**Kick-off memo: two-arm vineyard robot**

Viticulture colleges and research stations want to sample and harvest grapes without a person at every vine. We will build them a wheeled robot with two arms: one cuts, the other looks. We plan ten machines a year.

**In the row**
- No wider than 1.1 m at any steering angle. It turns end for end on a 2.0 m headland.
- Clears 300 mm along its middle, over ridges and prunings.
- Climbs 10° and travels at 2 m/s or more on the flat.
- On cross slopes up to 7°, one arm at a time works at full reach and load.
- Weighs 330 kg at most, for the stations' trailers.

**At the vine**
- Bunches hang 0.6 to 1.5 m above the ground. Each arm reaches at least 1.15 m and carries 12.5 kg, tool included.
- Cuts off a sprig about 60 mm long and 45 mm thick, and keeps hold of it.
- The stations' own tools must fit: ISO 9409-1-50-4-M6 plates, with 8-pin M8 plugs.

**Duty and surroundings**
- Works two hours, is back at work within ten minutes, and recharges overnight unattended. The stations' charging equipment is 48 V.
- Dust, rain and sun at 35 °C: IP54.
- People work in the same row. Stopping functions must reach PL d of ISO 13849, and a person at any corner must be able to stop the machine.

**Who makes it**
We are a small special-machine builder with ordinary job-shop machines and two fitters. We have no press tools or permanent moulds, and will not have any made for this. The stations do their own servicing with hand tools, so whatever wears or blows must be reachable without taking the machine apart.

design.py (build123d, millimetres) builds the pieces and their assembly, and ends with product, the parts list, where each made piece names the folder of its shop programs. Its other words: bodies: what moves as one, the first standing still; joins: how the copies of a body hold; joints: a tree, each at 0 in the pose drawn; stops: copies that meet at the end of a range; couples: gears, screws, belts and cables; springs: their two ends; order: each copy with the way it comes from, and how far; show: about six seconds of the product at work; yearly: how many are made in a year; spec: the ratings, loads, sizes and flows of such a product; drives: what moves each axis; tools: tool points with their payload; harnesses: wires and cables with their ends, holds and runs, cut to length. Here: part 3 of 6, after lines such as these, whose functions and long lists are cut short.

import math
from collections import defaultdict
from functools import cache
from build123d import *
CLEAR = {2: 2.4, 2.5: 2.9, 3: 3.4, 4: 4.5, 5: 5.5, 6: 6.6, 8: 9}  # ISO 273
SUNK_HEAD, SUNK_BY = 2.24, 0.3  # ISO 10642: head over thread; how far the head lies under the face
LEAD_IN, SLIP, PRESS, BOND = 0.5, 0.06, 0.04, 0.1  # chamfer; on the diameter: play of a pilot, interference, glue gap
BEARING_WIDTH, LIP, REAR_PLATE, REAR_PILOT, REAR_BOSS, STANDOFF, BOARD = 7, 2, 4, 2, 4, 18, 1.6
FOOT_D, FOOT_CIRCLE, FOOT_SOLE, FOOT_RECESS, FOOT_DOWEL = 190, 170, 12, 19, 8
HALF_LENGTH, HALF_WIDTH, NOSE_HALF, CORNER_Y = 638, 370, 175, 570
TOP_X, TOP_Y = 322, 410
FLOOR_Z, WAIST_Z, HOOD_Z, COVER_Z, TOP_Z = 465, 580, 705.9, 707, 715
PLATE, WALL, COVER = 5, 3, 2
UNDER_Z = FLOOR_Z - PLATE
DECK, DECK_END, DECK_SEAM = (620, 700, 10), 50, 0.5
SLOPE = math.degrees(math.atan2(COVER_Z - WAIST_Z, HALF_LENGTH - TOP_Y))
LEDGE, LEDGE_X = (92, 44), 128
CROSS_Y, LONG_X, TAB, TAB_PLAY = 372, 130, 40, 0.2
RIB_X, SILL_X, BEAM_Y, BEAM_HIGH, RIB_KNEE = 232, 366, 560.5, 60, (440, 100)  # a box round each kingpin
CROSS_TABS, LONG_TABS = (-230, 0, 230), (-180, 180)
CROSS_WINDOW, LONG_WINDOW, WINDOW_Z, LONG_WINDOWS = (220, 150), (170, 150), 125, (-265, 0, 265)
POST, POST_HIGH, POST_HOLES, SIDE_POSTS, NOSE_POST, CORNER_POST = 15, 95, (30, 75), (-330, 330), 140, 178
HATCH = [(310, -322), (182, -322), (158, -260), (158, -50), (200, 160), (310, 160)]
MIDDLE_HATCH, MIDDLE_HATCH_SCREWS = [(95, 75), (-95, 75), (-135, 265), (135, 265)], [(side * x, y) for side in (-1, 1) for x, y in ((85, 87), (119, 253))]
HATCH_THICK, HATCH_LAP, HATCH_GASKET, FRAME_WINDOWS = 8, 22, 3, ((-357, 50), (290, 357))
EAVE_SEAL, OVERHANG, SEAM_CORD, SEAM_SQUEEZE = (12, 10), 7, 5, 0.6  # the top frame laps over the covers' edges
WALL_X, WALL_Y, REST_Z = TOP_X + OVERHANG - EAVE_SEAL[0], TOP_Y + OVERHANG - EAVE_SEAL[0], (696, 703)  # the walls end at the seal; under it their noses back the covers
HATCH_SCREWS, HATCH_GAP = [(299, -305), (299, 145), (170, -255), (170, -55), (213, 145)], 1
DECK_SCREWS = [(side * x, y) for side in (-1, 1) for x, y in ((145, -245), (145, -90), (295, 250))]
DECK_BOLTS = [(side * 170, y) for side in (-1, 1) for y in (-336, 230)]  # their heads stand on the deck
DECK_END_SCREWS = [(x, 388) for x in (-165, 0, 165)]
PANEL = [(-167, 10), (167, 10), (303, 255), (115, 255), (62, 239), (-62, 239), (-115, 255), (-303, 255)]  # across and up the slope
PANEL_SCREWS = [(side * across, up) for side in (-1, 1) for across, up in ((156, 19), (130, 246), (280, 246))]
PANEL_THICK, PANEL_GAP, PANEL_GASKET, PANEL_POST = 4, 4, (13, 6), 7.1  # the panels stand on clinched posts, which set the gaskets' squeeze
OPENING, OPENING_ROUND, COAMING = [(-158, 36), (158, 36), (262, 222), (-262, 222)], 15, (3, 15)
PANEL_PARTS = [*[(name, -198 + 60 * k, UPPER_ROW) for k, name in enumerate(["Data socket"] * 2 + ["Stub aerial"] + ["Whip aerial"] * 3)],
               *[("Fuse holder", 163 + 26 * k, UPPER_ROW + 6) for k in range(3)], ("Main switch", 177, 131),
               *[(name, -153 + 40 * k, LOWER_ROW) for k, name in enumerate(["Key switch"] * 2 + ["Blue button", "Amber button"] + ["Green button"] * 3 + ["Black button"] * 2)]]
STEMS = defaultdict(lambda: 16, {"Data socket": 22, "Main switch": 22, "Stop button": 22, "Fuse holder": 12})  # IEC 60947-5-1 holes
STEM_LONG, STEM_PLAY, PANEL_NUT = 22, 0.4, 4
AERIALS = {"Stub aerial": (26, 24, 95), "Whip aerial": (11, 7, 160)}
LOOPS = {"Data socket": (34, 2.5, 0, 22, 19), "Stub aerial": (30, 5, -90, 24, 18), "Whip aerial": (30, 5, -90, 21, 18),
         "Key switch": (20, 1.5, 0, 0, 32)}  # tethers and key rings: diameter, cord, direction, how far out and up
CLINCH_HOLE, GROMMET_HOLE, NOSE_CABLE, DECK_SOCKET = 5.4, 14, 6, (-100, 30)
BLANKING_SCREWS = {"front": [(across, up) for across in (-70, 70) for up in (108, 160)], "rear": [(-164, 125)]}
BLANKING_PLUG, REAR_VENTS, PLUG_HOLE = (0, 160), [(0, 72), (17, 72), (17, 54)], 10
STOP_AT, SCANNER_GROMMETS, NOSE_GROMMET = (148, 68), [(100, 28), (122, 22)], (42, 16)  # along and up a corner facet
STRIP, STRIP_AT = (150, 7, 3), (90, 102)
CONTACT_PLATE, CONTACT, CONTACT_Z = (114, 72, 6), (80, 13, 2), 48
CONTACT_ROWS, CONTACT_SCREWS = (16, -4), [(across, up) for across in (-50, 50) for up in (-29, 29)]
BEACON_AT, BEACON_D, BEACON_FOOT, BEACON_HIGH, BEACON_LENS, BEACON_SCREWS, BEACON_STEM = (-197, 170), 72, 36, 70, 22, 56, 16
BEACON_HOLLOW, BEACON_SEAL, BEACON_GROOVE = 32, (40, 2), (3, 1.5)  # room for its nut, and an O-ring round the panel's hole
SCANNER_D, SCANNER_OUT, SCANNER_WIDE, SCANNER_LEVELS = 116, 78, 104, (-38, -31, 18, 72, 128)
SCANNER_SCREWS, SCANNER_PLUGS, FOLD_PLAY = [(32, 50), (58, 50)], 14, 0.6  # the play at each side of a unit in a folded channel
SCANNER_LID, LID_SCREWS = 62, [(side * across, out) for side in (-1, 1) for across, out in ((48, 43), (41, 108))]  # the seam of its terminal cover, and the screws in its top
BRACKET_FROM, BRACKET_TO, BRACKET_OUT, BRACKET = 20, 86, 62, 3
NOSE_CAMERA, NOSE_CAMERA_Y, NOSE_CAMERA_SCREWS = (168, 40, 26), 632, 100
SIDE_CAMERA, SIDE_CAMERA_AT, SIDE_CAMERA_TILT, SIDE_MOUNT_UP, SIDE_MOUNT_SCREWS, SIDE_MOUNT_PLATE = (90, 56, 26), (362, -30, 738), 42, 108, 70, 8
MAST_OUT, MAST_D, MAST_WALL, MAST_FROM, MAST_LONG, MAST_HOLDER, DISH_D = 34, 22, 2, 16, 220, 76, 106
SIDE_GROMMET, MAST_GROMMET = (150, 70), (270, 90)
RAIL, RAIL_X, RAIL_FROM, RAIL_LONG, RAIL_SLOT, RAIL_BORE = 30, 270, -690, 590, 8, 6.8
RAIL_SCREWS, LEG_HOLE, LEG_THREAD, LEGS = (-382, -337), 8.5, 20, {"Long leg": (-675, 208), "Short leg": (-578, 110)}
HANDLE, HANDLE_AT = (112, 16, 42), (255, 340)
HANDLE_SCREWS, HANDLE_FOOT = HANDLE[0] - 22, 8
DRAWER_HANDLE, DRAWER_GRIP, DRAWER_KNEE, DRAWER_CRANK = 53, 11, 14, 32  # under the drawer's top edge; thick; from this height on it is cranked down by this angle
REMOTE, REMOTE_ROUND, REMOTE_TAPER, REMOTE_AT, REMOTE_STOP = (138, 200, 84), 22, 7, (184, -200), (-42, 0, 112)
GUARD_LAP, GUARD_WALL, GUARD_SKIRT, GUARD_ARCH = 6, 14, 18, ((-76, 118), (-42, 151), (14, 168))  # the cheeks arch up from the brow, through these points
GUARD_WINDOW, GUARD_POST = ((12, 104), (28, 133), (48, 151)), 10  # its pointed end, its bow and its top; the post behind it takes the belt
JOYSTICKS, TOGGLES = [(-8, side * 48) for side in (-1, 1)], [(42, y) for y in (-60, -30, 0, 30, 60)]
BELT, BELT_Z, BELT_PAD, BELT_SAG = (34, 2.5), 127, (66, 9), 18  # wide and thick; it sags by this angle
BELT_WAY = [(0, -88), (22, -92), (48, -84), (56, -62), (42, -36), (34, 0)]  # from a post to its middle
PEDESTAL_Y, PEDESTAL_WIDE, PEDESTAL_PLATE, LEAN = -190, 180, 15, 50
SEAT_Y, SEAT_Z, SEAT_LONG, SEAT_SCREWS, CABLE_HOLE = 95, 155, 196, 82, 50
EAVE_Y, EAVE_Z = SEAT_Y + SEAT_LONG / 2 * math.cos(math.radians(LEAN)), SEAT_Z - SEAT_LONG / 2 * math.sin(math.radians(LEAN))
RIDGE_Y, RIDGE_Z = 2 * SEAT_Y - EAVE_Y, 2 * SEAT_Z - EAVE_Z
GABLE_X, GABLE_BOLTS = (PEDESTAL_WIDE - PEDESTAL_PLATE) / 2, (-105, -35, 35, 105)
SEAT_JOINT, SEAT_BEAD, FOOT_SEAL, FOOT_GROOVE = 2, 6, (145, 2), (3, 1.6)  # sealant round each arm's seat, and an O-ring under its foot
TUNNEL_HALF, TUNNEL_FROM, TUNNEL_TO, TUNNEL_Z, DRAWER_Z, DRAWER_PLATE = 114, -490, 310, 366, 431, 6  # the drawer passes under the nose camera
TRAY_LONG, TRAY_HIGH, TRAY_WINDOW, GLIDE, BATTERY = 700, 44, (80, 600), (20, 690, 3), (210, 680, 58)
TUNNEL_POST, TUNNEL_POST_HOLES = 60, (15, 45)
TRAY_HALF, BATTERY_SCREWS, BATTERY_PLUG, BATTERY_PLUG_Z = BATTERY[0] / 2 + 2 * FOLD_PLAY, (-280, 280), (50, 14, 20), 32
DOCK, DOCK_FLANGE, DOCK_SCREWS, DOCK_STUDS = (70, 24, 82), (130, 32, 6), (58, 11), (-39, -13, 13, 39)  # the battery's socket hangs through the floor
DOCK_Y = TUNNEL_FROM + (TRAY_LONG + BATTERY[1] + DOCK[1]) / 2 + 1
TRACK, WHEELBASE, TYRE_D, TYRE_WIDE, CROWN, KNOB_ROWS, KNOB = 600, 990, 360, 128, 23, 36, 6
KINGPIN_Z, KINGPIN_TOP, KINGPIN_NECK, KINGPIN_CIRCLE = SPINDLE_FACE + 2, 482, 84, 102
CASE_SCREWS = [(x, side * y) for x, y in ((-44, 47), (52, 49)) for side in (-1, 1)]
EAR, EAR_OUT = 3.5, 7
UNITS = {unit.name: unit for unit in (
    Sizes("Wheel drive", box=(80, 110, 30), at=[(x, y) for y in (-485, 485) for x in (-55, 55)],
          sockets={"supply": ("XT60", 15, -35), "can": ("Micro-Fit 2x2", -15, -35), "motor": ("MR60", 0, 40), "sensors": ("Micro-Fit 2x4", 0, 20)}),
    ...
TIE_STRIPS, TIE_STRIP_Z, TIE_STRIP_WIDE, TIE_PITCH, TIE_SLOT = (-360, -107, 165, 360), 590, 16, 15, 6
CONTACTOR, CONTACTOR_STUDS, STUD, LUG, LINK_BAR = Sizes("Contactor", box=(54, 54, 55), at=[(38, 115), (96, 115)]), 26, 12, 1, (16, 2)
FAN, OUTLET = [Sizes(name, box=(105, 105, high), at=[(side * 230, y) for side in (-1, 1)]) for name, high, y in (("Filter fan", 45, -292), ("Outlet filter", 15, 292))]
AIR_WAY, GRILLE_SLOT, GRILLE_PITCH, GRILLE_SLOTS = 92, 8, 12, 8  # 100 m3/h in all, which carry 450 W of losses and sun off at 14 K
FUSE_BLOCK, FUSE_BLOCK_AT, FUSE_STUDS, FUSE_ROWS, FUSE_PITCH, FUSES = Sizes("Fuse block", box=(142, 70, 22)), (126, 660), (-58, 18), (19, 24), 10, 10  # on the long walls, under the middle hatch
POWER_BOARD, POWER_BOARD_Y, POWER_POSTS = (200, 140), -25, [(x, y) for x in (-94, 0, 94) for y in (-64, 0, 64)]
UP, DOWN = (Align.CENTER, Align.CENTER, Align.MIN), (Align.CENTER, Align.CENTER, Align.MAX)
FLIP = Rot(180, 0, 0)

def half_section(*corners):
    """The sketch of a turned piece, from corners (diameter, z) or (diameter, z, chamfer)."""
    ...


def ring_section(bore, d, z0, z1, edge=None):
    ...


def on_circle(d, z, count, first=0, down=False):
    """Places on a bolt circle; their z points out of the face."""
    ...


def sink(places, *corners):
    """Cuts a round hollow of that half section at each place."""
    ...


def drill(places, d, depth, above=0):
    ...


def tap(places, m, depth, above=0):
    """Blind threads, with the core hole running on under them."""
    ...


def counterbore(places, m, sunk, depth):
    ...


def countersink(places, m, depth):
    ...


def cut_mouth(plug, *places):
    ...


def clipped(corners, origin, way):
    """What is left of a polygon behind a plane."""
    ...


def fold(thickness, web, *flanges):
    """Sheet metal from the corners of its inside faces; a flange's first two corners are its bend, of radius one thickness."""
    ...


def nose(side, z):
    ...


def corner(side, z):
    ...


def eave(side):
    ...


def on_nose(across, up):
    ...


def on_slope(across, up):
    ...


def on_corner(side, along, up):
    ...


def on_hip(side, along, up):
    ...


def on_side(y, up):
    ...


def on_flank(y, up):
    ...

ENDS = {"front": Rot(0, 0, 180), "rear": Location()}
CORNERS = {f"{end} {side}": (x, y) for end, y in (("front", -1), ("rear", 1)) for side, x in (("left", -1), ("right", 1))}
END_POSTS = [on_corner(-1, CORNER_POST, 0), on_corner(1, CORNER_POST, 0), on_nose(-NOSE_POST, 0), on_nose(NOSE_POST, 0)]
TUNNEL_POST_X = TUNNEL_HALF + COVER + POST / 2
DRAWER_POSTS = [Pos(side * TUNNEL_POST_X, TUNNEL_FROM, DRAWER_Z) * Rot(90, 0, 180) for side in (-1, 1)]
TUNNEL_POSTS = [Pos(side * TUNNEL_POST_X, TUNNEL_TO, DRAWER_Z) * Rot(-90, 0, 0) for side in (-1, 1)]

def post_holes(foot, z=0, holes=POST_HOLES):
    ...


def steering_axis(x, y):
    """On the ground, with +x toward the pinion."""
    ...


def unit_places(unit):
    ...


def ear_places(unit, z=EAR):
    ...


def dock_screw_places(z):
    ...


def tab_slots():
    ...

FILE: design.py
@cache
def make_floor():
    quarter = [(HALF_WIDTH + COVER, CORNER_Y + COVER), (NOSE_HALF, HALF_LENGTH + COVER)]
    half = quarter + [(-x, y) for x, y in quarter[::-1]]
    axes = [steering_axis(*signs) for signs in CORNERS.values()]
    with BuildPart() as floor:
        with BuildSketch():
            Polygon(*half, *[(-x, -y) for x, y in half], align=None)
            with GridLocations(2 * LEDGE_X, 2 * HALF_LENGTH, 2, 2):
                RectangleRounded(*LEDGE, 6)
            with GridLocations(TRACK, WHEELBASE, 2, 2):
                Circle(KINGPIN_NECK / 2 + 0.15, mode=Mode.SUBTRACT)
            with Locations((0, DOCK_Y)):
                RectangleRounded(DOCK[0] + 1, DOCK[1] + 1, 4, mode=Mode.SUBTRACT)
            with Locations(*FAN.at, *OUTLET.at), GridLocations(GRILLE_PITCH, 0, GRILLE_SLOTS, 1):
                Rectangle(GRILLE_SLOT, AIR_WAY, mode=Mode.SUBTRACT)
        extrude(amount=-PLATE)
        extrude(tab_slots(), -PLATE, mode=Mode.SUBTRACT)
        drill([axis * place for axis in axes for place in on_circle(KINGPIN_CIRCLE, 0, 4, 45)], CLEAR[6], PLATE)
        drill([axis * Pos(x, y, 0) for axis in axes for x, y in CASE_SCREWS], 5, PLATE)
        drill([place * ear for unit in (*UNITS.values(), CONTACTOR, FAN, OUTLET) for place in unit_places(unit) for ear in ear_places(unit, -FLOOR_Z)], 4, PLATE)
        drill([Pos(0, DOCK_Y, 0) * place for place in dock_screw_places(0)], 4, PLATE)
        drill([Pos(x, POWER_BOARD_Y + y, 0) for x, y in POWER_POSTS], 3, PLATE)
        drill([Pos(side * NOSE_CAMERA_SCREWS / 2, 10 - NOSE_CAMERA_Y, 0) for side in (-1, 1)], CLEAR[5], PLATE)
    return floor.part


def rest_outline(root, top, waist):
    """The corners of a wall's nose, on which a cover lies that rises from waist to top: outward, and over the floor."""
    low, high = [(top + (waist - top) * (COVER_Z - z) / (COVER_Z - WAIST_Z) - TAB_PLAY, z - FLOOR_Z - TAB_PLAY) for z in REST_Z]
    return [(root, low[1] - 30), low, high, (root, high[1])]


@cache
def make_wall(half, sole, tabs, window, windows):
    """Drawn flat: y is the height over the floor"""
    high = TOP_Z - FLOOR_Z
    with BuildPart() as wall:
        with BuildSketch():
            Rectangle(2 * half, high, align=(Align.CENTER, Align.MIN))
            Rectangle(2 * sole, BEAM_HIGH, align=(Align.CENTER, Align.MIN))
            with Locations(*[(x, high / 2) for x in tabs]):
                Rectangle(TAB, high + 2 * (PLATE - 1))
            with Locations(*[(x, WINDOW_Z) for x in windows]):
                RectangleRounded(*window, 20, mode=Mode.SUBTRACT)
        extrude(amount=WALL / 2, both=True)
    return wall.part


@cache
def make_cross_wall():
    with BuildPart() as wall:
        add(make_wall(WALL_X, SILL_X + WALL / 2, CROSS_TABS, CROSS_WINDOW, (0,)))
        with BuildSketch():
            Polygon(*rest_outline(WALL_X, TOP_X, HALF_WIDTH), align=None)
            mirror(about=Plane.YZ)
        extrude(amount=WALL / 2, both=True)
    return wall.part


@cache
def make_long_wall():
    half = CROSS_Y - WALL / 2 - TAB_PLAY
    with BuildPart() as wall:
        add(make_wall(half, half, LONG_TABS, LONG_WINDOW, LONG_WINDOWS))
        drill([Pos(FUSE_BLOCK_AT[0], FUSE_BLOCK_AT[1] - FLOOR_Z) * ear for ear in ear_places(FUSE_BLOCK, WALL / 2)], 4, WALL)
    return wall.part


@cache
def make_rib(inner):
    """From cross wall to beam, at each side of a kingpin; the inner one reaches the top frame"""
    root, tip = CROSS_Y + WALL / 2, BEAM_Y - WALL / 2
    back = [RIB_KNEE, *rest_outline(WALL_Y, TOP_Y, HALF_LENGTH)[1:], (WALL_Y, TOP_Z - FLOOR_Z), (root, TOP_Z - FLOOR_Z)] if inner else [(root, BEAM_HIGH)]
    with BuildPart() as rib:
        with BuildSketch() as outline:
            Polygon((root, 0), (tip, 0), (tip, BEAM_HIGH), *back, align=None)
            if inner:
                fillet(outline.vertices().sort_by_distance(RIB_KNEE)[0], 40)
        extrude(amount=WALL / 2, both=True)
    return rib.part


@cache
def make_beam():
    with BuildPart() as beam:
        Box(2 * SILL_X + WALL, BEAM_HIGH, WALL, align=(Align.CENTER, Align.MIN, Align.CENTER))
    return beam.part


@cache
def make_tie_strip():
    with BuildPart() as strip:
        with BuildSketch():
            Rectangle(2 * LONG_X - WALL - TAB_PLAY, TIE_STRIP_WIDE)
            with GridLocations(TIE_PITCH, 0, 16, 1):
                RectangleRounded(TIE_SLOT, TIE_SLOT, 1, mode=Mode.SUBTRACT)
        extrude(amount=WALL)
    return strip.part


@cache
def make_top_frame():
    with BuildPart() as frame:
        with BuildSketch():
            RectangleRounded(2 * (TOP_X + OVERHANG), 2 * (TOP_Y + OVERHANG), 3)
            for front, rear in FRAME_WINDOWS:
                with Locations((0, (front + rear) / 2)):
                    RectangleRounded(2 * LONG_X - 24, rear - front, 15, mode=Mode.SUBTRACT)
        extrude(amount=PLATE)
        extrude(tab_slots(), PLATE, mode=Mode.SUBTRACT)
        for side in (-1, 0, 1):
            extrude(hatch_outline(side, -HATCH_LAP), PLATE, mode=Mode.SUBTRACT)
            drill(hatch_screw_places(side, PLATE), 5, PLATE)
        drill([Pos(x, y, PLATE) for x, y in DECK_SCREWS] + [turn * Pos(x, y, PLATE) for turn in ENDS.values() for x, y in DECK_END_SCREWS], 5, PLATE)
        drill([Pos(x, y, PLATE) for x, y in DECK_BOLTS], 6, PLATE)
    return frame.part


@cache
def make_eave_seal():
    """Stuck under the top frame's overhang, which sheds the deck's water clear of it; the covers' edges press 2.7 mm into it"""
    with BuildPart() as seal:
        with BuildSketch():
            RectangleRounded(2 * (TOP_X + OVERHANG), 2 * (TOP_Y + OVERHANG), 3)
            Rectangle(2 * WALL_X, 2 * WALL_Y, mode=Mode.SUBTRACT)
        extrude(amount=-EAVE_SEAL[1])
    return seal.part


def seam_place(side):
    """In the inside corner between an end cover and a side cover, at the waist: x runs down it, and the seam above lies toward y."""
    inset = SEAM_CORD / 2 - SEAM_SQUEEZE
    return Plane(corner(side, WAIST_Z) - Vector(side * inset, 0.7 * inset), (0, 0, -1), Vector(0, 0, -1).cross(eave(side) - corner(side, WAIST_Z))).location


@cache
def make_seam_cord():
    top = (seam_place(1).inverse() * Pos(seam_place(1).position + 0.98 * (eave(1) - corner(1, WAIST_Z)))).position
    with BuildPart() as cord:
        with BuildLine():
            FilletPolyline((WAIST_Z - FLOOR_Z, 0), (0, 0), (top.X, top.Y), radius=SEAM_CORD)
        with BuildSketch(Plane.YZ.offset(WAIST_Z - FLOOR_Z)):
            Circle(SEAM_CORD / 2)
        sweep()
    return cord.part


@cache
def make_post(high=POST_HIGH, holes=POST_HOLES):
    with BuildPart() as post:
        Box(POST, high, POST, align=(Align.CENTER, Align.MIN, Align.MAX))
        drill(post_holes(Location(), 0, holes), 5, POST)
    return post.part


def hatch_outline(side, gap):
    """side: 0 for the middle hatch."""
    with BuildSketch() as outline:
        Polygon(*[(side * x, y) for x, y in HATCH[::-side]] if side else MIDDLE_HATCH[::-1], align=None)
        if gap:
            offset(amount=gap, kind=Kind.INTERSECTION)
        fillet(outline.vertices().filter_by(lambda v: abs(v.X) < DECK[0] / 2 - 1), max((25 if side else 10) + gap, 8))
    return outline.sketch


def hatch_screw_places(side, z):
    return [Pos(side * x, y, z) for x, y in HATCH_SCREWS] if side else [Pos(x, y, z) for x, y in MIDDLE_HATCH_SCREWS]


def handle_feet(place, z=0):
    return [place * Pos(side * HANDLE_SCREWS / 2, 0, z) for side in (-1, 1)]

@cache
def make_deck():
    with BuildPart() as deck:
        with BuildSketch():
            Rectangle(*DECK[:2])
            with Locations((0, PEDESTAL_Y)):
                RectangleRounded(2 * CABLE_HOLE, 3 * CABLE_HOLE, 20, mode=Mode.SUBTRACT)
        extrude(amount=-DECK[2])
        extrude(hatch_outline(0, HATCH_GAP), -DECK[2], mode=Mode.SUBTRACT)
        for side in (-1, 1):
            extrude(hatch_outline(side, HATCH_GAP), -DECK[2], mode=Mode.SUBTRACT)
            drill([Pos(side * GABLE_X, PEDESTAL_Y + y, 0) for y in GABLE_BOLTS], CLEAR[8], DECK[2])
            drill([Pos(side * RAIL_X, RAIL_SCREWS[1], 0)] + handle_feet(Pos(side * HANDLE_AT[0], HANDLE_AT[1], 0)), 6, DECK[2])
        drill([Pos(*DECK_SOCKET, 0)], STEMS["Deck socket"] + STEM_PLAY, DECK[2])
        countersink([Pos(x, y, 0) for x, y in DECK_SCREWS], 5, DECK[2])
        drill([Pos(x, y, 0) for x, y in DECK_BOLTS], CLEAR[6], DECK[2])
    return deck.part


@cache
def make_deck_end(front):
    with BuildPart() as end:
        with BuildSketch(Pos(0, DECK[1] / 2 + DECK_SEAM)) as outline:
            Rectangle(DECK[0], DECK_END, align=(Align.CENTER, Align.MIN))
            fillet(outline.vertices().group_by(Axis.Y)[-1], 6)
        extrude(amount=-DECK[2])
        countersink([Pos(x, y, 0) for x, y in DECK_END_SCREWS], 5, DECK[2])
        if front:
            drill([Pos(side * RAIL_X, -RAIL_SCREWS[0], 0) for side in (-1, 1)], 6, DECK[2])
    return end.part


@cache
def make_hatch(side):
    with BuildPart() as hatch:
        extrude(hatch_outline(abs(side), 0), -HATCH_THICK)
        countersink(hatch_screw_places(abs(side), 0), 5, HATCH_THICK)
        if side < 0:
            mirror(about=Plane.YZ, mode=Mode.REPLACE)
    return hatch.part


@cache
def make_hatch_gasket(side):
    """Closed-cell sponge, a third thinner once its hatch is screwed down flush"""
    with BuildPart() as gasket:
        extrude(hatch_outline(side, 0), HATCH_GASKET)
        extrude(hatch_outline(side, -HATCH_LAP), HATCH_GASKET, mode=Mode.SUBTRACT)
        drill(hatch_screw_places(side, HATCH_GASKET), CLEAR[5], HATCH_GASKET)
    return gasket.part


@cache
def make_side_cover(side):
    """side: 1 for the right one, which carries the mast; the left one is drawn turned round."""
    low, waist, top = [[(p.X, end * (p.Y - 0.6), p.Z) for end in (-1, 1)] for p in (corner(1, FLOOR_Z + 0.3), corner(1, WAIST_Z), eave(1))]
    camera = side * SIDE_CAMERA_AT[1]
    with BuildPart() as cover:
        fold(COVER, low + waist[::-1], waist + top[::-1])
        drill([hole for y in SIDE_POSTS for hole in post_holes(on_side(y, 0))], CLEAR[5], COVER)
        drill([on_flank(camera + end * SIDE_MOUNT_SCREWS / 2, SIDE_MOUNT_UP) for end in (-1, 1)], CLINCH_HOLE, COVER)
        drill([side_grommet(side)] + [on_side(*MAST_GROMMET)] * (side > 0), GROMMET_HOLE, COVER)
    return cover.part


@cache
def make_nose_band(front):
    low = FLOOR_Z + 0.3
    with BuildPart() as band:
        fold(COVER, [nose(-1, low), nose(1, low), nose(1, WAIST_Z), nose(-1, WAIST_Z)], *[[nose(side, low), nose(side, WAIST_Z), corner(side, WAIST_Z), corner(side, low)] for side in (-1, 1)])
        drill([hole for foot in END_POSTS for hole in post_holes(foot)], CLEAR[5] + 0.3, COVER)
        drill([on_corner(side, STRIP_AT[0], STRIP_AT[1]) for side in (-1, 1)], 5.2, COVER)
        if front:
            drill([on_nose(across, CONTACT_Z + up) for across, up in CONTACT_SCREWS], CLINCH_HOLE, COVER)
            drill([on_nose(0, CONTACT_Z + sum(CONTACT_ROWS) / 2)], 40, COVER)
        else:
            drill([on_nose(across, up) for across, up in REAR_VENTS], PLUG_HOLE, COVER)
    return band.part


def opening_outline(beyond=0):
    with BuildSketch() as outline:
        Polygon(*OPENING, align=None)
        if beyond:
            offset(amount=beyond, kind=Kind.INTERSECTION)
        fillet(outline.vertices(), OPENING_ROUND + beyond)
    return outline.sketch


@cache
def make_hood(front):
    """It is flatter than the side covers, and ends a little lower inside, so that their outer edges are level."""
    facets = [[nose(-1, WAIST_Z), nose(1, WAIST_Z), eave(1), eave(-1)], *[[nose(side, WAIST_Z), eave(side), corner(side, WAIST_Z)] for side in (-1, 1)]]
    with BuildPart() as hood:
        fold(COVER, *[clipped(facet, Vector(0, 0, HOOD_Z), Vector(0, 0, 1)) for facet in facets])
        extrude(on_slope(0, 0) * opening_outline(), -COVER, mode=Mode.SUBTRACT)
        drill([on_slope(*spot) for spot in PANEL_SCREWS], PANEL_POST, COVER)
        drill([on_hip(side, *STOP_AT) for side in (-1, 1)], STEMS["Stop button"] + STEM_PLAY, COVER)
        drill(hood_grommets(front), GROMMET_HOLE, COVER)
    return hood.part


def hood_grommets(front):
    return [on_hip(-1, *spot) for spot in SCANNER_GROMMETS] + [on_hip(side, *NOSE_GROMMET) for side in (1, -1) if front]


@cache
def make_coaming():
    """Welded into the hood's opening, it stiffens the edge under the gasket and stands up as a dam behind it. Its ends meet at the bottom"""
    thick, high = COAMING
    with BuildPart() as coaming:
        extrude(opening_outline(), -high)
        extrude(opening_outline(-thick), -high, mode=Mode.SUBTRACT)
        with Locations((0, OPENING[0][1], 0)):
            Box(1, 4 * thick, high, align=DOWN, mode=Mode.SUBTRACT)
    return coaming.part


@cache
def make_panel(front):
    holes = [(spot, CLEAR[4]) for spot in PANEL_SCREWS] + [(spot, CLINCH_HOLE) for spot in BLANKING_SCREWS["front" if front else "rear"]]
    if front:
        holes += [(BEACON_AT, GROMMET_HOLE + 10), (BLANKING_PLUG, PLUG_HOLE), *[((BEACON_AT[0] + side * BEACON_SCREWS / 2, BEACON_AT[1]), CLEAR[4]) for side in (-1, 1)]]
    else:
        holes += [(spot, STEMS[name] + STEM_PLAY) for name, *spot in PANEL_PARTS]
    with BuildPart() as panel:
        with BuildSketch() as outline:
            Polygon(*PANEL, align=None)
            fillet(outline.vertices(), 3)
        extrude(amount=PANEL_THICK)
        for spot, d in holes:
            drill([Pos(*spot, PANEL_THICK)], d, PANEL_THICK)
    return panel.part


@cache
def make_panel_gasket():
    """Soft closed-cell EPDM sponge: 460 N in all squeeze it by a third at the screws and by a quarter between them"""
    wide, thick = PANEL_GASKET
    with BuildPart() as gasket:
        extrude(opening_outline(wide), thick)
        extrude(opening_outline(), thick, mode=Mode.SUBTRACT)
    return gasket.part


def fold_channel(half, y0, y1, z0, z1):
    edges = [[(side * half, y0, z0), (side * half, y1, z0), (side * half, y1, z1), (side * half, y0, z1)] for side in (-1, 1)]
    fold(COVER, edges[0][:2] + edges[1][1::-1], *edges)


@cache
def make_tunnel():
    with BuildPart() as tunnel:
        fold_channel(TUNNEL_HALF, TUNNEL_FROM, TUNNEL_TO, TUNNEL_Z, UNDER_Z)
    return tunnel.part


@cache
def make_tunnel_end():
    """It comes off for cleaning"""
    with BuildPart() as end:
        with BuildSketch(Pos(0, -0.5, 0)):
            RectangleRounded(2 * TUNNEL_POST_X + POST + 6, UNDER_Z - TUNNEL_Z + 4, 5, align=(Align.CENTER, Align.MAX))
        extrude(amount=-COVER)
        drill([Pos(post.position.X, DRAWER_Z - UNDER_Z - down, 0) for post in TUNNEL_POSTS for down in TUNNEL_POST_HOLES], CLEAR[5] + 0.3, COVER)
    return end.part


@cache
def make_lintel():
    with BuildPart() as lintel:
        Box(2 * TUNNEL_POST_X, UNDER_Z - DRAWER_Z - 1, COVER, align=(Align.CENTER, Align.MAX, Align.MIN))
    return lintel.part


TRAY_Z = TUNNEL_Z + GLIDE[2] + COVER
BATTERY_PLACE = Pos(0, TUNNEL_FROM + TRAY_LONG / 2, TRAY_Z)


def battery_screw_places(x):
    return [Pos(side * x, y, TRAY_HIGH - 15) * Rot(0, 90 * side, 0) for side in (-1, 1) for y in BATTERY_SCREWS]


@cache
def make_tray():
    with BuildPart() as tray:
        fold_channel(TRAY_HALF, TUNNEL_FROM, TUNNEL_FROM + TRAY_LONG, TRAY_Z, TRAY_Z + TRAY_HIGH)
        with BuildSketch(BATTERY_PLACE):
            RectangleRounded(*TRAY_WINDOW, 15)
        extrude(amount=-COVER, mode=Mode.SUBTRACT)
        drill([BATTERY_PLACE * place for place in battery_screw_places(TRAY_HALF + COVER)], CLEAR[5] + 0.3, COVER)
    return tray.part


@cache
def make_drawer_front():
    """Drawn flat, its top edge on y = 0."""
    with BuildPart() as front:
        with BuildSketch():
            RectangleRounded(2 * TUNNEL_POST_X + POST + 6, DRAWER_Z - TUNNEL_Z + 4, 5, align=(Align.CENTER, Align.MAX))
        extrude(amount=DRAWER_PLATE)
        drill([Pos(post.position.X, -down, DRAWER_PLATE) for post in DRAWER_POSTS for down in TUNNEL_POST_HOLES], CLEAR[5] + 0.3, DRAWER_PLATE)
        drill(handle_feet(Pos(0, -DRAWER_HANDLE, DRAWER_PLATE)), CLEAR[6], DRAWER_PLATE)
    return front.part


@cache
def make_glide():
    with BuildPart() as glide:
        with BuildSketch():
            RectangleRounded(*GLIDE[:2], 4)
        extrude(amount=GLIDE[2])
    return glide.part


# ================================================================ pedestal and rails
EAVE_MITRE, RIDGE_MITRE = (90 - LEAN) / 2, LEAN / 2


def add_mitred_plate(x0, x1, mitres):
    """Flat bar along x, with its outside at z = 0."""
    first, last = [PEDESTAL_PLATE * math.tan(math.radians(mitre)) for mitre in mitres]
    extrude(Face(Wire.make_polygon([(x0, 0, 0), (x0 + first, 0, -PEDESTAL_PLATE), (x1 - last, 0, -PEDESTAL_PLATE), (x1, 0, 0)])), PEDESTAL_WIDE / 2, both=True)


def seat_of(turn):
    """An arm's seat over the middle of the pedestal's sole; x runs up the slope."""
    return turn * Pos(0, SEAT_Y, SEAT_Z) * Rot(-LEAN, 0, 0) * Rot(0, 0, -90)


def seat_screw_places(z):
    return [Pos(x, y, z) for x in (-SEAT_SCREWS, SEAT_SCREWS) for y in (-GABLE_X, GABLE_X)]


@cache
def make_arm_seat():
    with BuildPart() as seat:
        add_mitred_plate(-SEAT_LONG / 2, SEAT_LONG / 2, (EAVE_MITRE, RIDGE_MITRE))
        drill([Location()], CABLE_HOLE, PEDESTAL_PLATE)
        drill(on_circle(FOOT_CIRCLE, 0, 4, 45), 8, PEDESTAL_PLATE)
        drill(on_circle(FOOT_CIRCLE, 0, 2), FOOT_DOWEL - 0.02, PEDESTAL_PLATE)
        counterbore(seat_screw_places(0), 6, 7, PEDESTAL_PLATE)
        revolve(ring_section(FOOT_SEAL[0], FOOT_SEAL[0] + 2 * FOOT_GROOVE[0], -FOOT_GROOVE[1], 0), mode=Mode.SUBTRACT)
    return seat.part


@cache
def make_seat_seal():
    """One closed bead of sealant, in the seat's frame: it fills both mitres, and runs along the gables inside"""
    inside, heels = GABLE_X - PEDESTAL_PLATE / 2, []
    with BuildPart() as seal:
        for end, mitre in ((-1, EAVE_MITRE), (1, RIDGE_MITRE)):
            toe, onward = Vector(end * SEAT_LONG / 2, 0, 0), Vector(end, 0, 0).rotate(Axis.Y, 2 * end * mitre)
            heel = toe - Vector(end * math.tan(math.radians(mitre)), 0, 1) * PEDESTAL_PLATE
            extrude(Face(Wire.make_polygon([toe, toe + onward * SEAT_JOINT, heel + onward * SEAT_JOINT, heel])), PEDESTAL_WIDE / 2, both=True)
            heels.append([heel - Vector(end * SEAT_BEAD, 0, 0), heel, heel + onward * SEAT_BEAD])
            extrude(Face(Wire.make_polygon(heels[-1])), inside, both=True)
        for side in (-1, 1):
            extrude(Pos(0, side * inside, 0) * Face(Wire.make_polygon(heels[0][:0:-1] + heels[1][1:])), SEAT_BEAD, dir=(0, -side, 0))
    return seal.part


@cache
def make_pedestal_end():
    with BuildPart() as end:
        add_mitred_plate(0, EAVE_Z - SEAT_JOINT, (0, EAVE_MITRE))
    return end.part


@cache
def make_ridge():
    with BuildPart() as ridge:
        add_mitred_plate(SEAT_JOINT - RIDGE_Y, RIDGE_Y - SEAT_JOINT, (RIDGE_MITRE, RIDGE_MITRE))
    return ridge.part


GABLE_PLACE = Plane.YZ.location


@cache
def make_gable():
    """Drawn flat: y is the height over the deck."""
    half = [(EAVE_Y - PEDESTAL_PLATE, 0), (EAVE_Y - PEDESTAL_PLATE, EAVE_Z - PEDESTAL_PLATE * math.tan(math.radians(EAVE_MITRE))),
            (RIDGE_Y - PEDESTAL_PLATE * math.tan(math.radians(RIDGE_MITRE)), RIDGE_Z - PEDESTAL_PLATE)]
    with BuildPart() as gable:
        with BuildSketch():
            Polygon(*half, *[(-y, z) for y, z in half[::-1]], align=None)
        extrude(amount=PEDESTAL_PLATE / 2, both=True)
        tap([Pos(x, 0, 0) * Rot(90, 0, 0) for x in GABLE_BOLTS], 8, 18)
        tap([GABLE_PLACE.inverse() * seat_of(turn) * Pos(x, 0, -PEDESTAL_PLATE) for turn in ENDS.values() for x in (-SEAT_SCREWS, SEAT_SCREWS)], 6, 14)
    return gable.part


def rail_section():
    """30 mm profile with 8 mm slots."""
    half, slot = RAIL / 2, RAIL_SLOT / 2
    groove = [(half + 1, slot), (half - 2.2, slot), (half - 2.2, 8), (half - 5, 8), (half - 9, slot)]
    with BuildSketch() as section:
        RectangleRounded(RAIL, RAIL, 2)
        with PolarLocations(0, 4):
            Polygon(*groove, *[(x, -y) for x, y in groove[::-1]], align=None, mode=Mode.SUBTRACT)
        Circle(RAIL_BORE / 2, mode=Mode.SUBTRACT)
    return section.sketch


@cache
def make_rail():
    with BuildPart() as rail:
        extrude(rail_section(), RAIL_LONG)
        drill([Pos(0, -RAIL / 2, y - RAIL_FROM) * Rot(90, 0, 0) for y in RAIL_SCREWS], CLEAR[6], RAIL)
        drill([Pos(0, -RAIL / 2, y - RAIL_FROM) * Rot(90, 0, 0) for y, _ in LEGS.values()], LEG_HOLE, RAIL)
    return rail.part


@cache
def make_leg(name):
    with BuildPart() as leg:
        extrude(rail_section(), -LEGS[name][1])
        drill([Location()], 8, LEG_THREAD)
    return leg.part


def handle_outline():
    long, _, high = HANDLE
    with BuildSketch(Plane.XZ) as outline:
        Trapezoid(long, high, 82, align=(Align.CENTER, Align.MIN))
        Rectangle(long - 36, high - 11, align=(Align.CENTER, Align.MIN), mode=Mode.SUBTRACT)
        fillet(outline.vertices().filter_by(lambda v: v.Y > 1), 8)
    return outline.sketch


@cache
def make_handle():
    _, wide, high = HANDLE
    with BuildPart() as handle:
        extrude(handle_outline(), wide / 2, both=True)
        counterbore(handle_feet(Location(), high), 6, high - HANDLE_FOOT, high)
    return handle.part


@cache
def make_drawer_handle():
    """It is cranked down, so that a hand finds it under the nose camera."""
    high = HANDLE[2] + 1
    spine = [(0, 0), (0, DRAWER_KNEE), ((DRAWER_KNEE - high) * math.tan(math.radians(DRAWER_CRANK)), high)]
    with BuildPart() as handle:
        extrude(handle_outline(), high, both=True)
        with BuildSketch(Plane.YZ):
            Polygon(*[(y + side * DRAWER_GRIP / 2, z) for side in (1, -1) for y, z in spine[::side]], align=None)
        extrude(amount=HANDLE[0], both=True, mode=Mode.INTERSECT)
        drill(handle_feet(FLIP), 6, 10)
    return handle.part


# ================================================================ sensors, lamps and controls
@cache
def make_scanner_bracket():
    half = SCANNER_WIDE / 2 + FOLD_PLAY
    cheeks = [[(side * half, BRACKET_FROM, BRACKET), (side * half, BRACKET_TO, BRACKET), (side * half, BRACKET_TO, 20), (side * half, SCANNER_LEVELS[3] - 2, 30),
               (side * half, SCANNER_LEVELS[3] - 2, BRACKET_OUT), (side * half, BRACKET_FROM, BRACKET_OUT)] for side in (-1, 1)]
    with BuildPart() as bracket:
        fold(BRACKET, cheeks[0][:2] + cheeks[1][1::-1], *cheeks)
        drill(post_holes(Location(), BRACKET), CLEAR[5], BRACKET)
        drill(scanner_screw_places(half + BRACKET), CLEAR[5] + 0.3, BRACKET)
    return bracket.part


def scanner_screw_places(x):
    return [Pos(side * x, up, out) * Rot(0, 90 * side, 0) for side in (-1, 1) for up, out in SCANNER_SCREWS]


def scanner_plan(level, wide):
    with BuildSketch(Plane.XZ.offset(-level)) as plan:
        with Locations((0, SCANNER_OUT + 6)):
            Rectangle(wide, wide - 14)
        fillet(plan.vertices().group_by(Axis.Y)[-1], 0.4 * wide)
        fillet(plan.vertices().group_by(Axis.Y)[0], 4)
    return plan.sketch


@cache
def make_scanner_optics():
    """In the bracket's frame: y up, z outward. It hangs window down."""
    foot, window, body, head, _ = SCANNER_LEVELS
    upright = Pos(0, 0, SCANNER_OUT + 4) * Rot(-90, 0, 0)
    with BuildPart() as optics:
        extrude(scanner_plan(body, SCANNER_WIDE), head - body, dir=(0, 1, 0))
        add(upright * Solid.revolve(half_section((0, foot), (SCANNER_D, foot, 2), (SCANNER_D, window, 2), (72, window), (88, body), (0, body)), 360, Axis.Z))
        drill(scanner_screw_places(SCANNER_WIDE / 2), 5, 9)
    return optics.part


@cache
def make_scanner_head():
    *_, head, top = SCANNER_LEVELS
    with BuildPart() as case:
        extrude(scanner_plan(head, SCANNER_D), top - head, dir=(0, 1, 0))
        chamfer(case.edges().group_by(Axis.Y)[-1], 3)
        with Locations((0, head + 24, SCANNER_OUT + SCANNER_D / 2 - 1)):
            Box(34, 26, 6, mode=Mode.SUBTRACT)  # display
        with Locations((0, top, SCANNER_LID)):
            Box(SCANNER_D, 1.6, 0.8, mode=Mode.SUBTRACT)
        sink([Pos(across, top, out) * Rot(-90, 0, 0) for across, out in LID_SCREWS], (0, 0), (8, 0), (8, -3), (7, -3), (7, -0.5), (3, -0.5), (3, -2.5), (0, -2.5))
    return case.part


BEACON_TOP = Rot(-SLOPE, 0, 0) * Pos(0, 0, BEACON_FOOT)


@cache
def make_beacon_foot():
    """Its sole lies on the sloping panel; its top is level."""
    with BuildPart() as foot:
        with BuildSketch(BEACON_TOP):
            Circle(BEACON_D / 2)
        extrude(amount=-2 * BEACON_FOOT)
        split(bisect_by=Plane.XY)
        sink([BEACON_TOP], (0, 0), (BEACON_STEM + STEM_PLAY, 0), (BEACON_STEM + STEM_PLAY, -4), (BEACON_HOLLOW, -4), (BEACON_HOLLOW, -2 * BEACON_FOOT), (0, -2 * BEACON_FOOT))
        revolve(ring_section(BEACON_SEAL[0], BEACON_SEAL[0] + 2 * BEACON_GROOVE[0], 0, BEACON_GROOVE[1]), mode=Mode.SUBTRACT)
        drill([Pos(side * BEACON_SCREWS / 2, 0, 0) * FLIP for side in (-1, 1)], 5, 9)
    return foot.part


@cache
def make_beacon(lens):
    with BuildPart() as beacon:
        if lens:
            with Locations((0, 0, BEACON_HIGH)):
                Cylinder(BEACON_D / 2 - 1, BEACON_LENS, align=UP)
            fillet(beacon.edges().sort_by(Axis.Z)[-1], 6)
        else:
            Cylinder(BEACON_D / 2, BEACON_HIGH, align=UP)
            Cylinder(BEACON_STEM / 2, 12, align=DOWN)
    return beacon.part


@cache
def make_panel_part(name):
    """A fitting with a threaded stem, the panel's face at z = 0."""
    stem = STEMS[name]
    heads = {"Data socket": [(36, 0), (36, 8), (29, 8), (29, 24, 2), (0, 24)], "Fuse holder": [(16, 0), (16, 3), (12, 3), (12, 11, 1), (0, 11)],
             "Main switch": [(32, 0), (32, 10, 2), (0, 10)], "Key switch": [(21, 0), (21, 5, 1.5), (0, 5)], "Stop button": [(54, 0), (54, 2), (28, 2), (28, 12), (0, 12)],
             "Deck socket": [(22, 0), (22, 4), (16, 4), (16, 34, 3), (0, 34)], "Stub aerial": [(34, 0), (34, 16, 3), (0, 16)], "Whip aerial": [(30, 0), (30, 6), (16, 16), (0, 16)]}
    with BuildPart() as part:
        revolve(half_section((0, -STEM_LONG), (stem, -STEM_LONG, LEAD_IN), (stem, 0), *heads.get(name, [(20, 0), (20, 2.5, 1), (14, 2.5), (14, 4.5, LEAD_IN), (0, 4.5)])))
        if name in AERIALS:
            root, tip, long = AERIALS[name]
            add(Pos(0, 0, 11) * Rot(12 - SLOPE, 0, 0) * Solid.revolve(half_section((0, 0), (root, 0), (tip, long, tip / 4), (0, long)), 360, Axis.Z))
            cut_mouth("SMA", Pos(0, 0, -STEM_LONG) * FLIP)
        elif name == "Data socket":
            for plug in ("RJ45", "USB-A"):
                cut_mouth(plug, Pos(0, 0, -STEM_LONG) * FLIP)
        elif name.endswith("switch"):
            with BuildSketch(Plane.YZ):
                with Locations((0, 15)):
                    RectangleRounded(20, 24, 5)
            extrude(amount=1.2 if name == "Key switch" else 5, both=True)
        if name in LOOPS:
            d, cord, turn, out, up = LOOPS[name]
            with Locations(Rot(0, 0, turn) * Pos(out, 0, up) * Rot(90, 0, 0)):
                Torus(d / 2, cord / 2)
    return part.part


@cache
def make_stop_knob():
    with BuildPart() as knob:
        revolve(half_section((0, 12), (20, 12), (20, 18), (32, 18), (32, 25), (24, 29), (0, 30)))
    return knob.part


@cache
def make_slab(wide, long, high, corners):
    """Light strips, contact bars and other plain bought shapes."""
    with BuildPart() as slab:
        with BuildSketch():
            RectangleRounded(wide, long, corners)
        extrude(amount=high)
    return slab.part


@cache
def make_contact_plate():
    with BuildPart() as plate:
        add(make_slab(*CONTACT_PLATE, 4))
        drill([Pos(*spot, CONTACT_PLATE[2]) for spot in CONTACT_SCREWS], CLEAR[4], CONTACT_PLATE[2])
    return plate.part


def nose_camera_port(side):
    return Pos(side * NOSE_CAMERA[0] / 2, 0, -NOSE_CAMERA[2] / 2) * Rot(0, 90 * side, 90)


def side_camera_port(side):
    return Pos(side * SIDE_CAMERA[0] / 2, 14, SIDE_CAMERA[2] / 2) * Rot(0, 90 * side, 90)


@cache
def make_nose_camera():
    wide, deep, high = NOSE_CAMERA
    with BuildPart() as camera:
        Box(wide, deep, high, align=DOWN)
        fillet(camera.edges().filter_by(Axis.Y), 4)
        drill([Pos(x, -deep / 2, -high / 2) * Rot(90, 0, 0) for x in (-48, 0, 48)], 12, 1)
        drill([Pos(side * NOSE_CAMERA_SCREWS / 2, 10, 0) for side in (-1, 1)], 5, 9)
        cut_mouth("USB-C", nose_camera_port(-1), nose_camera_port(1))
    return camera.part


SIDE_CAMERA_PLACE = Pos(SIDE_CAMERA_AT[0], 0, SIDE_CAMERA_AT[2]) * Rot(0, SIDE_CAMERA_TILT, 0) * Rot(0, 0, 90)


def side_camera_screws(z):
    return [Pos(end * SIDE_MOUNT_SCREWS / 2, 0, z) for end in (-1, 1)]


@cache
def make_side_camera():
    with BuildPart() as camera:
        add(make_slab(*SIDE_CAMERA, 5))
        drill([Pos(x, -SIDE_CAMERA[1] / 2, SIDE_CAMERA[2] / 2) * Rot(90, 0, 0) for x in (-25, 25)], 12, 1)
        counterbore(side_camera_screws(SIDE_CAMERA[2]), 4, SIDE_CAMERA[2] - 4, SIDE_CAMERA[2])
        cut_mouth("USB-C", side_camera_port(-1), side_camera_port(1))
    return camera.part


@cache
def make_camera_mount():
    sole, table = on_flank(0, SIDE_MOUNT_UP), SIDE_CAMERA_PLACE
    with BuildPart() as mount:
        for place in (sole * Pos(0, 0, SIDE_MOUNT_PLATE), table * Pos(0, 0, -SIDE_MOUNT_PLATE)):
            with BuildSketch(place):
                Rectangle(30, 16)
        loft()
        for place, thick in ((sole, SIDE_MOUNT_PLATE), (table, -SIDE_MOUNT_PLATE)):
            with BuildSketch(place):
                RectangleRounded(SIDE_MOUNT_SCREWS + 14, 28, 4)
            extrude(amount=thick)
        drill([sole * place for place in side_camera_screws(SIDE_MOUNT_PLATE)], CLEAR[4], SIDE_MOUNT_PLATE)
        drill([table * place for place in side_camera_screws(0)], 5, SIDE_MOUNT_PLATE)
    return mount.part


MAST_PLACE = Pos(0, MAST_FROM, MAST_OUT) * Rot(-90, 0, 0)


@cache
def make_mast_holder():
    """In the post's frame: y up, z outward. Its two screws go through the mast as well."""
    with BuildPart() as holder:
        with BuildSketch(Plane.XZ.offset(5 - MAST_FROM)):
            RectangleRounded(32, MAST_OUT + 16, 6, align=(Align.CENTER, Align.MIN))
        extrude(amount=-MAST_HOLDER)
        drill([MAST_PLACE * Pos(0, 0, MAST_HOLDER)], MAST_D + 0.3, MAST_HOLDER)
        drill(post_holes(Location(), MAST_OUT + 16), CLEAR[5], MAST_OUT + 16)
    return holder.part


@cache
def make_mast():
    with BuildPart() as mast:
        revolve(ring_section(MAST_D - 2 * MAST_WALL, MAST_D, 0, MAST_LONG))
        drill([MAST_PLACE.inverse() * hole for hole in post_holes(Location(), MAST_OUT + MAST_D / 2)], CLEAR[5], MAST_D)
    return mast.part


@cache
def make_satellite_aerial():
    with BuildPart() as aerial:
        revolve(half_section((0, 0), (MAST_D + 0.2, 0), (MAST_D + 0.2, -15), (42, -15), (42, 18), (DISH_D, 18), (DISH_D, 21), (62, 21), (60, 46, 5), (0, 46)))
    return aerial.part


def guard_plan(inset):
    with BuildSketch(Plane.XY.offset(REMOTE[2])) as plan:
        RectangleRounded(*[size + 2 * (GUARD_LAP - inset) for size in REMOTE[:2]], REMOTE_ROUND + GUARD_LAP - inset)
    return plan.sketch


@cache
def make_remote_case():
    wide, long, high = REMOTE
    with BuildPart() as case:
        for z, inset in ((0, REMOTE_TAPER), (high, 0)):
            with BuildSketch(Plane.XY.offset(z)):
                RectangleRounded(wide - 2 * inset, long - 2 * inset, REMOTE_ROUND)
        loft()
        fillet(case.faces().sort_by(Axis.Z)[0].edges(), 8)
        extrude(guard_plan(GUARD_WALL + 0.5), GUARD_SKIRT - 2)  # the console
        with Locations(*[(*spot, high) for spot in JOYSTICKS]):
            add(Solid.revolve(half_section((0, 0), (44, 0), (44, 20), (12, 40), (12, 50), (22, 56), (22, 68, 3), (0, 68)), 360, Axis.Z))
        with Locations(*[(*spot, high) for spot in TOGGLES]):
            add(Solid.revolve(half_section((0, 0), (13, 0), (13, 21), (4, 25), (6, 38, 1), (0, 38)), 360, Axis.Z))
        with Locations(Pos(REMOTE_STOP) * Pos(0, 0, 12)):  # the stop button's collar
            Cylinder(14, 40, align=DOWN)
    return case.part


GUARD_BACK = REMOTE[0] / 2 + GUARD_LAP


@cache
def make_remote_guard():
    """A rounded collar whose cheeks arch over the joysticks, each with a window."""
    (brow, _, crown), (tip, _, top), sole, post = GUARD_ARCH, GUARD_WINDOW, REMOTE[2], GUARD_BACK - GUARD_POST
    with BuildPart() as guard:
        extrude(guard_plan(0), crown[1])
        with BuildSketch(Plane.XZ):
            with BuildLine():
                Spline(*GUARD_ARCH, tangents=((1, 1.6), (1, 0)))
                Polyline(crown, (GUARD_BACK + 1, crown[1]), (GUARD_BACK + 1, sole), (brow[0], sole), brow)
            make_face()
        extrude(amount=REMOTE[1], both=True, mode=Mode.INTERSECT)
        fillet(guard.edges() - guard.edges().filter_by(Axis.Z), 4)
        extrude(guard_plan(GUARD_WALL), crown[1], mode=Mode.SUBTRACT)
        with BuildSketch(Plane.YZ):  # open toward the wearer
            with Locations((0, sole + GUARD_SKIRT)):
                RectangleRounded(REMOTE[1] - 2 * REMOTE_ROUND, crown[1], 14, align=(Align.CENTER, Align.MIN))
        extrude(amount=REMOTE[0], mode=Mode.SUBTRACT)
        with BuildSketch(Plane.XZ) as window:
            with BuildLine():
                ThreePointArc(*GUARD_WINDOW)
                Polyline(top, (post, top[1]), (post, tip[1]), tip)
            make_face()
            fillet(window.vertices(), 5)
        extrude(amount=REMOTE[1], both=True, mode=Mode.SUBTRACT)
    return guard.part


def belt_band(thick, start=0):
    """The belt seen on its edge, less that share of its length at each end."""
    way = Edge.make_spline([Vector(x, side * y) for side, spots in ((1, BELT_WAY), (-1, BELT_WAY[-2::-1])) for x, y in spots])
    shares = [start + (1 - 2 * start) * k / 30 for k in range(31)]
    left, right = [[way @ share + (way % share).cross(Vector(0, 0, side * thick / 2)) for share in shares] for side in (-1, 1)]
    with BuildSketch() as band:
        with BuildLine():
            Spline(*left)
            Spline(*right)
            for end in (0, -1):
                Line(left[end], right[end])
        make_face()
    return band.sketch


@cache
def make_remote_belt():
    """Webbing with a padded back: its ends go through the windows and round the posts, and it hangs slack between them."""
    (wide, thick), (pad_wide, pad_thick) = BELT, BELT_PAD
    sag, eye = Pos(GUARD_BACK + 1, 0, BELT_Z) * Rot(0, BELT_SAG, 0), (GUARD_POST + 1, REMOTE_ROUND + 1)
    posts = [(GUARD_BACK - GUARD_POST / 2, side * (REMOTE[1] - REMOTE_ROUND) / 2) for side in (-1, 1)]
    with BuildPart() as belt:
        extrude(sag * belt_band(pad_thick, 0.14), pad_wide / 2, both=True)
        extrude(sag * belt_band(thick), wide / 2 - 1, both=True)
        with BuildSketch(Plane.XY.offset(BELT_Z)), Locations(*posts):
            RectangleRounded(*[size + 2 * thick for size in eye], 1.5 * thick)
        extrude(amount=wide / 2, both=True)
        with Locations(*[(*post, BELT_Z) for post in posts]):
            Box(*eye, pad_wide, mode=Mode.SUBTRACT)
    return belt.part


# ================================================================ electrics
def add_ears(unit):
    wide, long, _ = unit.box
    add(make_slab(wide, long + 4 * EAR_OUT, EAR, 4))
    drill(ear_places(unit), CLEAR[4], EAR)


@cache
def make_unit(name):
    unit = UNITS[name]
    with BuildPart() as case:
        add(make_slab(*unit.box, 4))
        add_ears(unit)
        for plug, x, y in unit.sockets.values():
            cut_mouth(plug, Pos(x, y, unit.box[2]))
    return case.part


CONTACTOR_POLES = [Pos(side * CONTACTOR_STUDS / 2, 0, CONTACTOR.box[2]) for side in (-1, 1)]
FUSE_POLES = [Pos(FUSE_STUDS[0], side * FUSE_STUDS[1], FUSE_BLOCK.box[2]) for side in (-1, 1)]
DOCK_POLES = [Pos(x, 0, DOCK_FLANGE[2]) for x in DOCK_STUDS]


def add_studs(poles):
    with Locations(*poles):
        Cylinder(3, STUD, align=UP)


@cache
def make_contactor():
    d, _, high = CONTACTOR.box
    with BuildPart() as contactor:
        Cylinder(d / 2 - 1, high, align=UP)
        add_ears(CONTACTOR)
        add_studs(CONTACTOR_POLES)
    return contactor.part


@cache
def make_link_bar():
    """It puts the two contactors in series."""
    span, (wide, thick) = math.dist(*CONTACTOR.at) - CONTACTOR_STUDS, LINK_BAR
    with BuildPart() as bar:
        with BuildSketch(Pos(span / 2, 0)):
            SlotCenterToCenter(span, wide)
        extrude(amount=thick)
        drill([Pos(x, 0, thick) for x in (0, span)], CLEAR[6], thick)
    return bar.part


@cache
def make_fuse_block():
    with BuildPart() as block:
        add(make_slab(*FUSE_BLOCK.box, 4))
        add_ears(FUSE_BLOCK)
        add_studs(FUSE_POLES)
        with Locations((FUSE_ROWS[0], 0, FUSE_BLOCK.box[2])), GridLocations(FUSE_PITCH, 0, FUSES, 1):
            Box(5, 19, 8, align=UP)
    return block.part


@cache
def make_vent(unit):
    """The filter mat and the fan's blades are left out"""
    high = unit.box[2]
    with BuildPart() as vent:
        add(make_slab(*unit.box, 4))
        add_ears(unit)
        drill([Pos(0, 0, high)], AIR_WAY, high)
        with BuildSketch(Plane.XY.offset(high)):
            Circle(AIR_WAY / 5)
            Rectangle(unit.box[0], 4)
        extrude(amount=-high / 2)
    return vent.part


@cache
def make_battery():
    with BuildPart() as battery:
        Box(*BATTERY, align=UP)
        chamfer(battery.edges().filter_by(Axis.Y), 4)
        drill(battery_screw_places(BATTERY[0] / 2), 5, 10)
        with Locations((0, (BATTERY[1] + BATTERY_PLUG[1]) / 2, BATTERY_PLUG_Z)):
            Box(*BATTERY_PLUG)
        chamfer(battery.faces().sort_by(Axis.Y)[-1].edges(), 3)
    return battery.part

@cache
def make_battery_socket():
    """Its contacts float, and meet the battery's as the drawer shuts. The floor's top is z = 0."""
    with BuildPart() as dock:
        add(make_slab(*DOCK_FLANGE, 4))
        with Locations((0, 0, -DOCK[2])):
            add(make_slab(*DOCK, 4))
        with Locations((0, (BATTERY_PLUG[1] - DOCK[1]) / 2 - 1, TRAY_Z + BATTERY_PLUG_Z - FLOOR_Z)):
            Box(*[size + 1 for size in BATTERY_PLUG], mode=Mode.SUBTRACT)
        add_studs(DOCK_POLES)
        drill(dock_screw_places(DOCK_FLANGE[2]), CLEAR[4], DOCK_FLANGE[2])
    return dock.part


@cache
def make_power_board():
    with BuildPart() as board:
        add(make_slab(*POWER_BOARD, BOARD, 3))
        drill([Pos(x, y, BOARD) for x, y in POWER_POSTS], 3.2, BOARD)
    return board.part


# ================================================================ where each copy goes, and in what order
PLACES, MOUNTS, BODIES, SCREWS = defaultdict(list), defaultdict(list), defaultdict(list, base=[]), {}
JOINS, JOINTS, COUPLES, DRIVES, STOPS, SPRINGS, TOOLS = [], [], [], [], [], [], []
HEADS = {"Cap": "ISO4762", "Button": "ISO7380", "Sunk": "ISO10642"}  # cap screws are 12.9, the others 10.9; in metal, all are set with thread locker
ABOVE, BELOW = (0, 0, 1), (0, 0, -1)


def point(place, x=0, y=0, z=0):
    return [round(v, 4) for v in (place * Pos(x, y, z)).position]


def heading(place, way=ABOVE):
    return [round(v, 7) + 0.0 for v in (place * Pos(*way)).position - place.position]


def put(name, place, body="base"):
    PLACES[name].append(place)
    BODIES[body].append(f"{name}-{len(PLACES[name])}")
    return BODIES[body][-1]


def join(kind, first, *others):
    JOINS.extend([first, other, kind] for other in others)


class Bench:
    """The steps that build one sub-assembly; a piece comes in from that way of its own place."""

    def __init__(self, name, body="base"):
        self.name, self.body, self.steps = name, body, []

    def step(self, copies, place, way=ABOVE, travel=200, **words):
        self.steps.append({"put": list(copies), **(words or ({"from": heading(place, way), "travel": travel} if any("put" in step for step in self.steps) else {}))})
        return copies

    def fit(self, name, place, way=ABOVE, travel=200, body=None, **words):
        return self.step([put(name, place, body or self.body)], place, way, travel, **words)[0]

    def fit_all(self, name, places, way=ABOVE, travel=200, body=None, **words):
        copies, by_way = [put(name, place, body or self.body) for place in places], defaultdict(list)
        for copy, place in zip(copies, places):
            by_way[tuple(round(v, 3) + 0.0 for v in heading(place, way))].append((copy, place))
        for together in by_way.values():
            self.step([copy for copy, _ in together], together[0][1], way, travel, **words)
        return copies

    def unit(self, parts, place, way=ABOVE, travel=200):
        """The parts of one bought unit, each with its body."""
        return self.step([put(name, place, body or self.body) for name, body in parts.items()], place, way, travel)

    def screw(self, head, m, length, places, body=None, travel=None, **words):
        name = f"{head} screw M{m}x{length}"
        SCREWS[name] = f"{HEADS[head]} M{m}x{length}"
        return self.fit_all(name, [place * Pos(0, 0, -SUNK_BY * (head == "Sunk")) for place in places], ABOVE, travel or length + 2, body, **words)

    def take(self, other, place, way=ABOVE, travel=200, **words):
        self.steps.append({"group": other.name, "steps": other.steps})
        self.step([f"@{other.name}"], place, way, travel, **words)


def stick_mount(bench, host, place):
    """A self-adhesive mount for a cable tie; the bundle runs along its x."""
    MOUNTS[host].append((bench.fit("Tie mount", place), place))
    join("glue", host, MOUNTS[host][-1][0])


def by_hatch(place, travel=140):
    """The way out along a place's z, across to the middle hatch and up through it."""
    x, y, _ = point(place, z=travel)
    return {"path": [[travel * v for v in heading(place)], [-x, (MIDDLE_HATCH[0][1] + MIDDLE_HATCH[-1][1]) / 2 - y, 0], [0, 0, 250]]}


def hinge(name, on, moves, place, span=None):
    JOINTS.append({"name": name, "type": "hinge", "on": on, "moves": moves, "at": point(place), "axis": heading(place), **({"range": span} if span else {})})
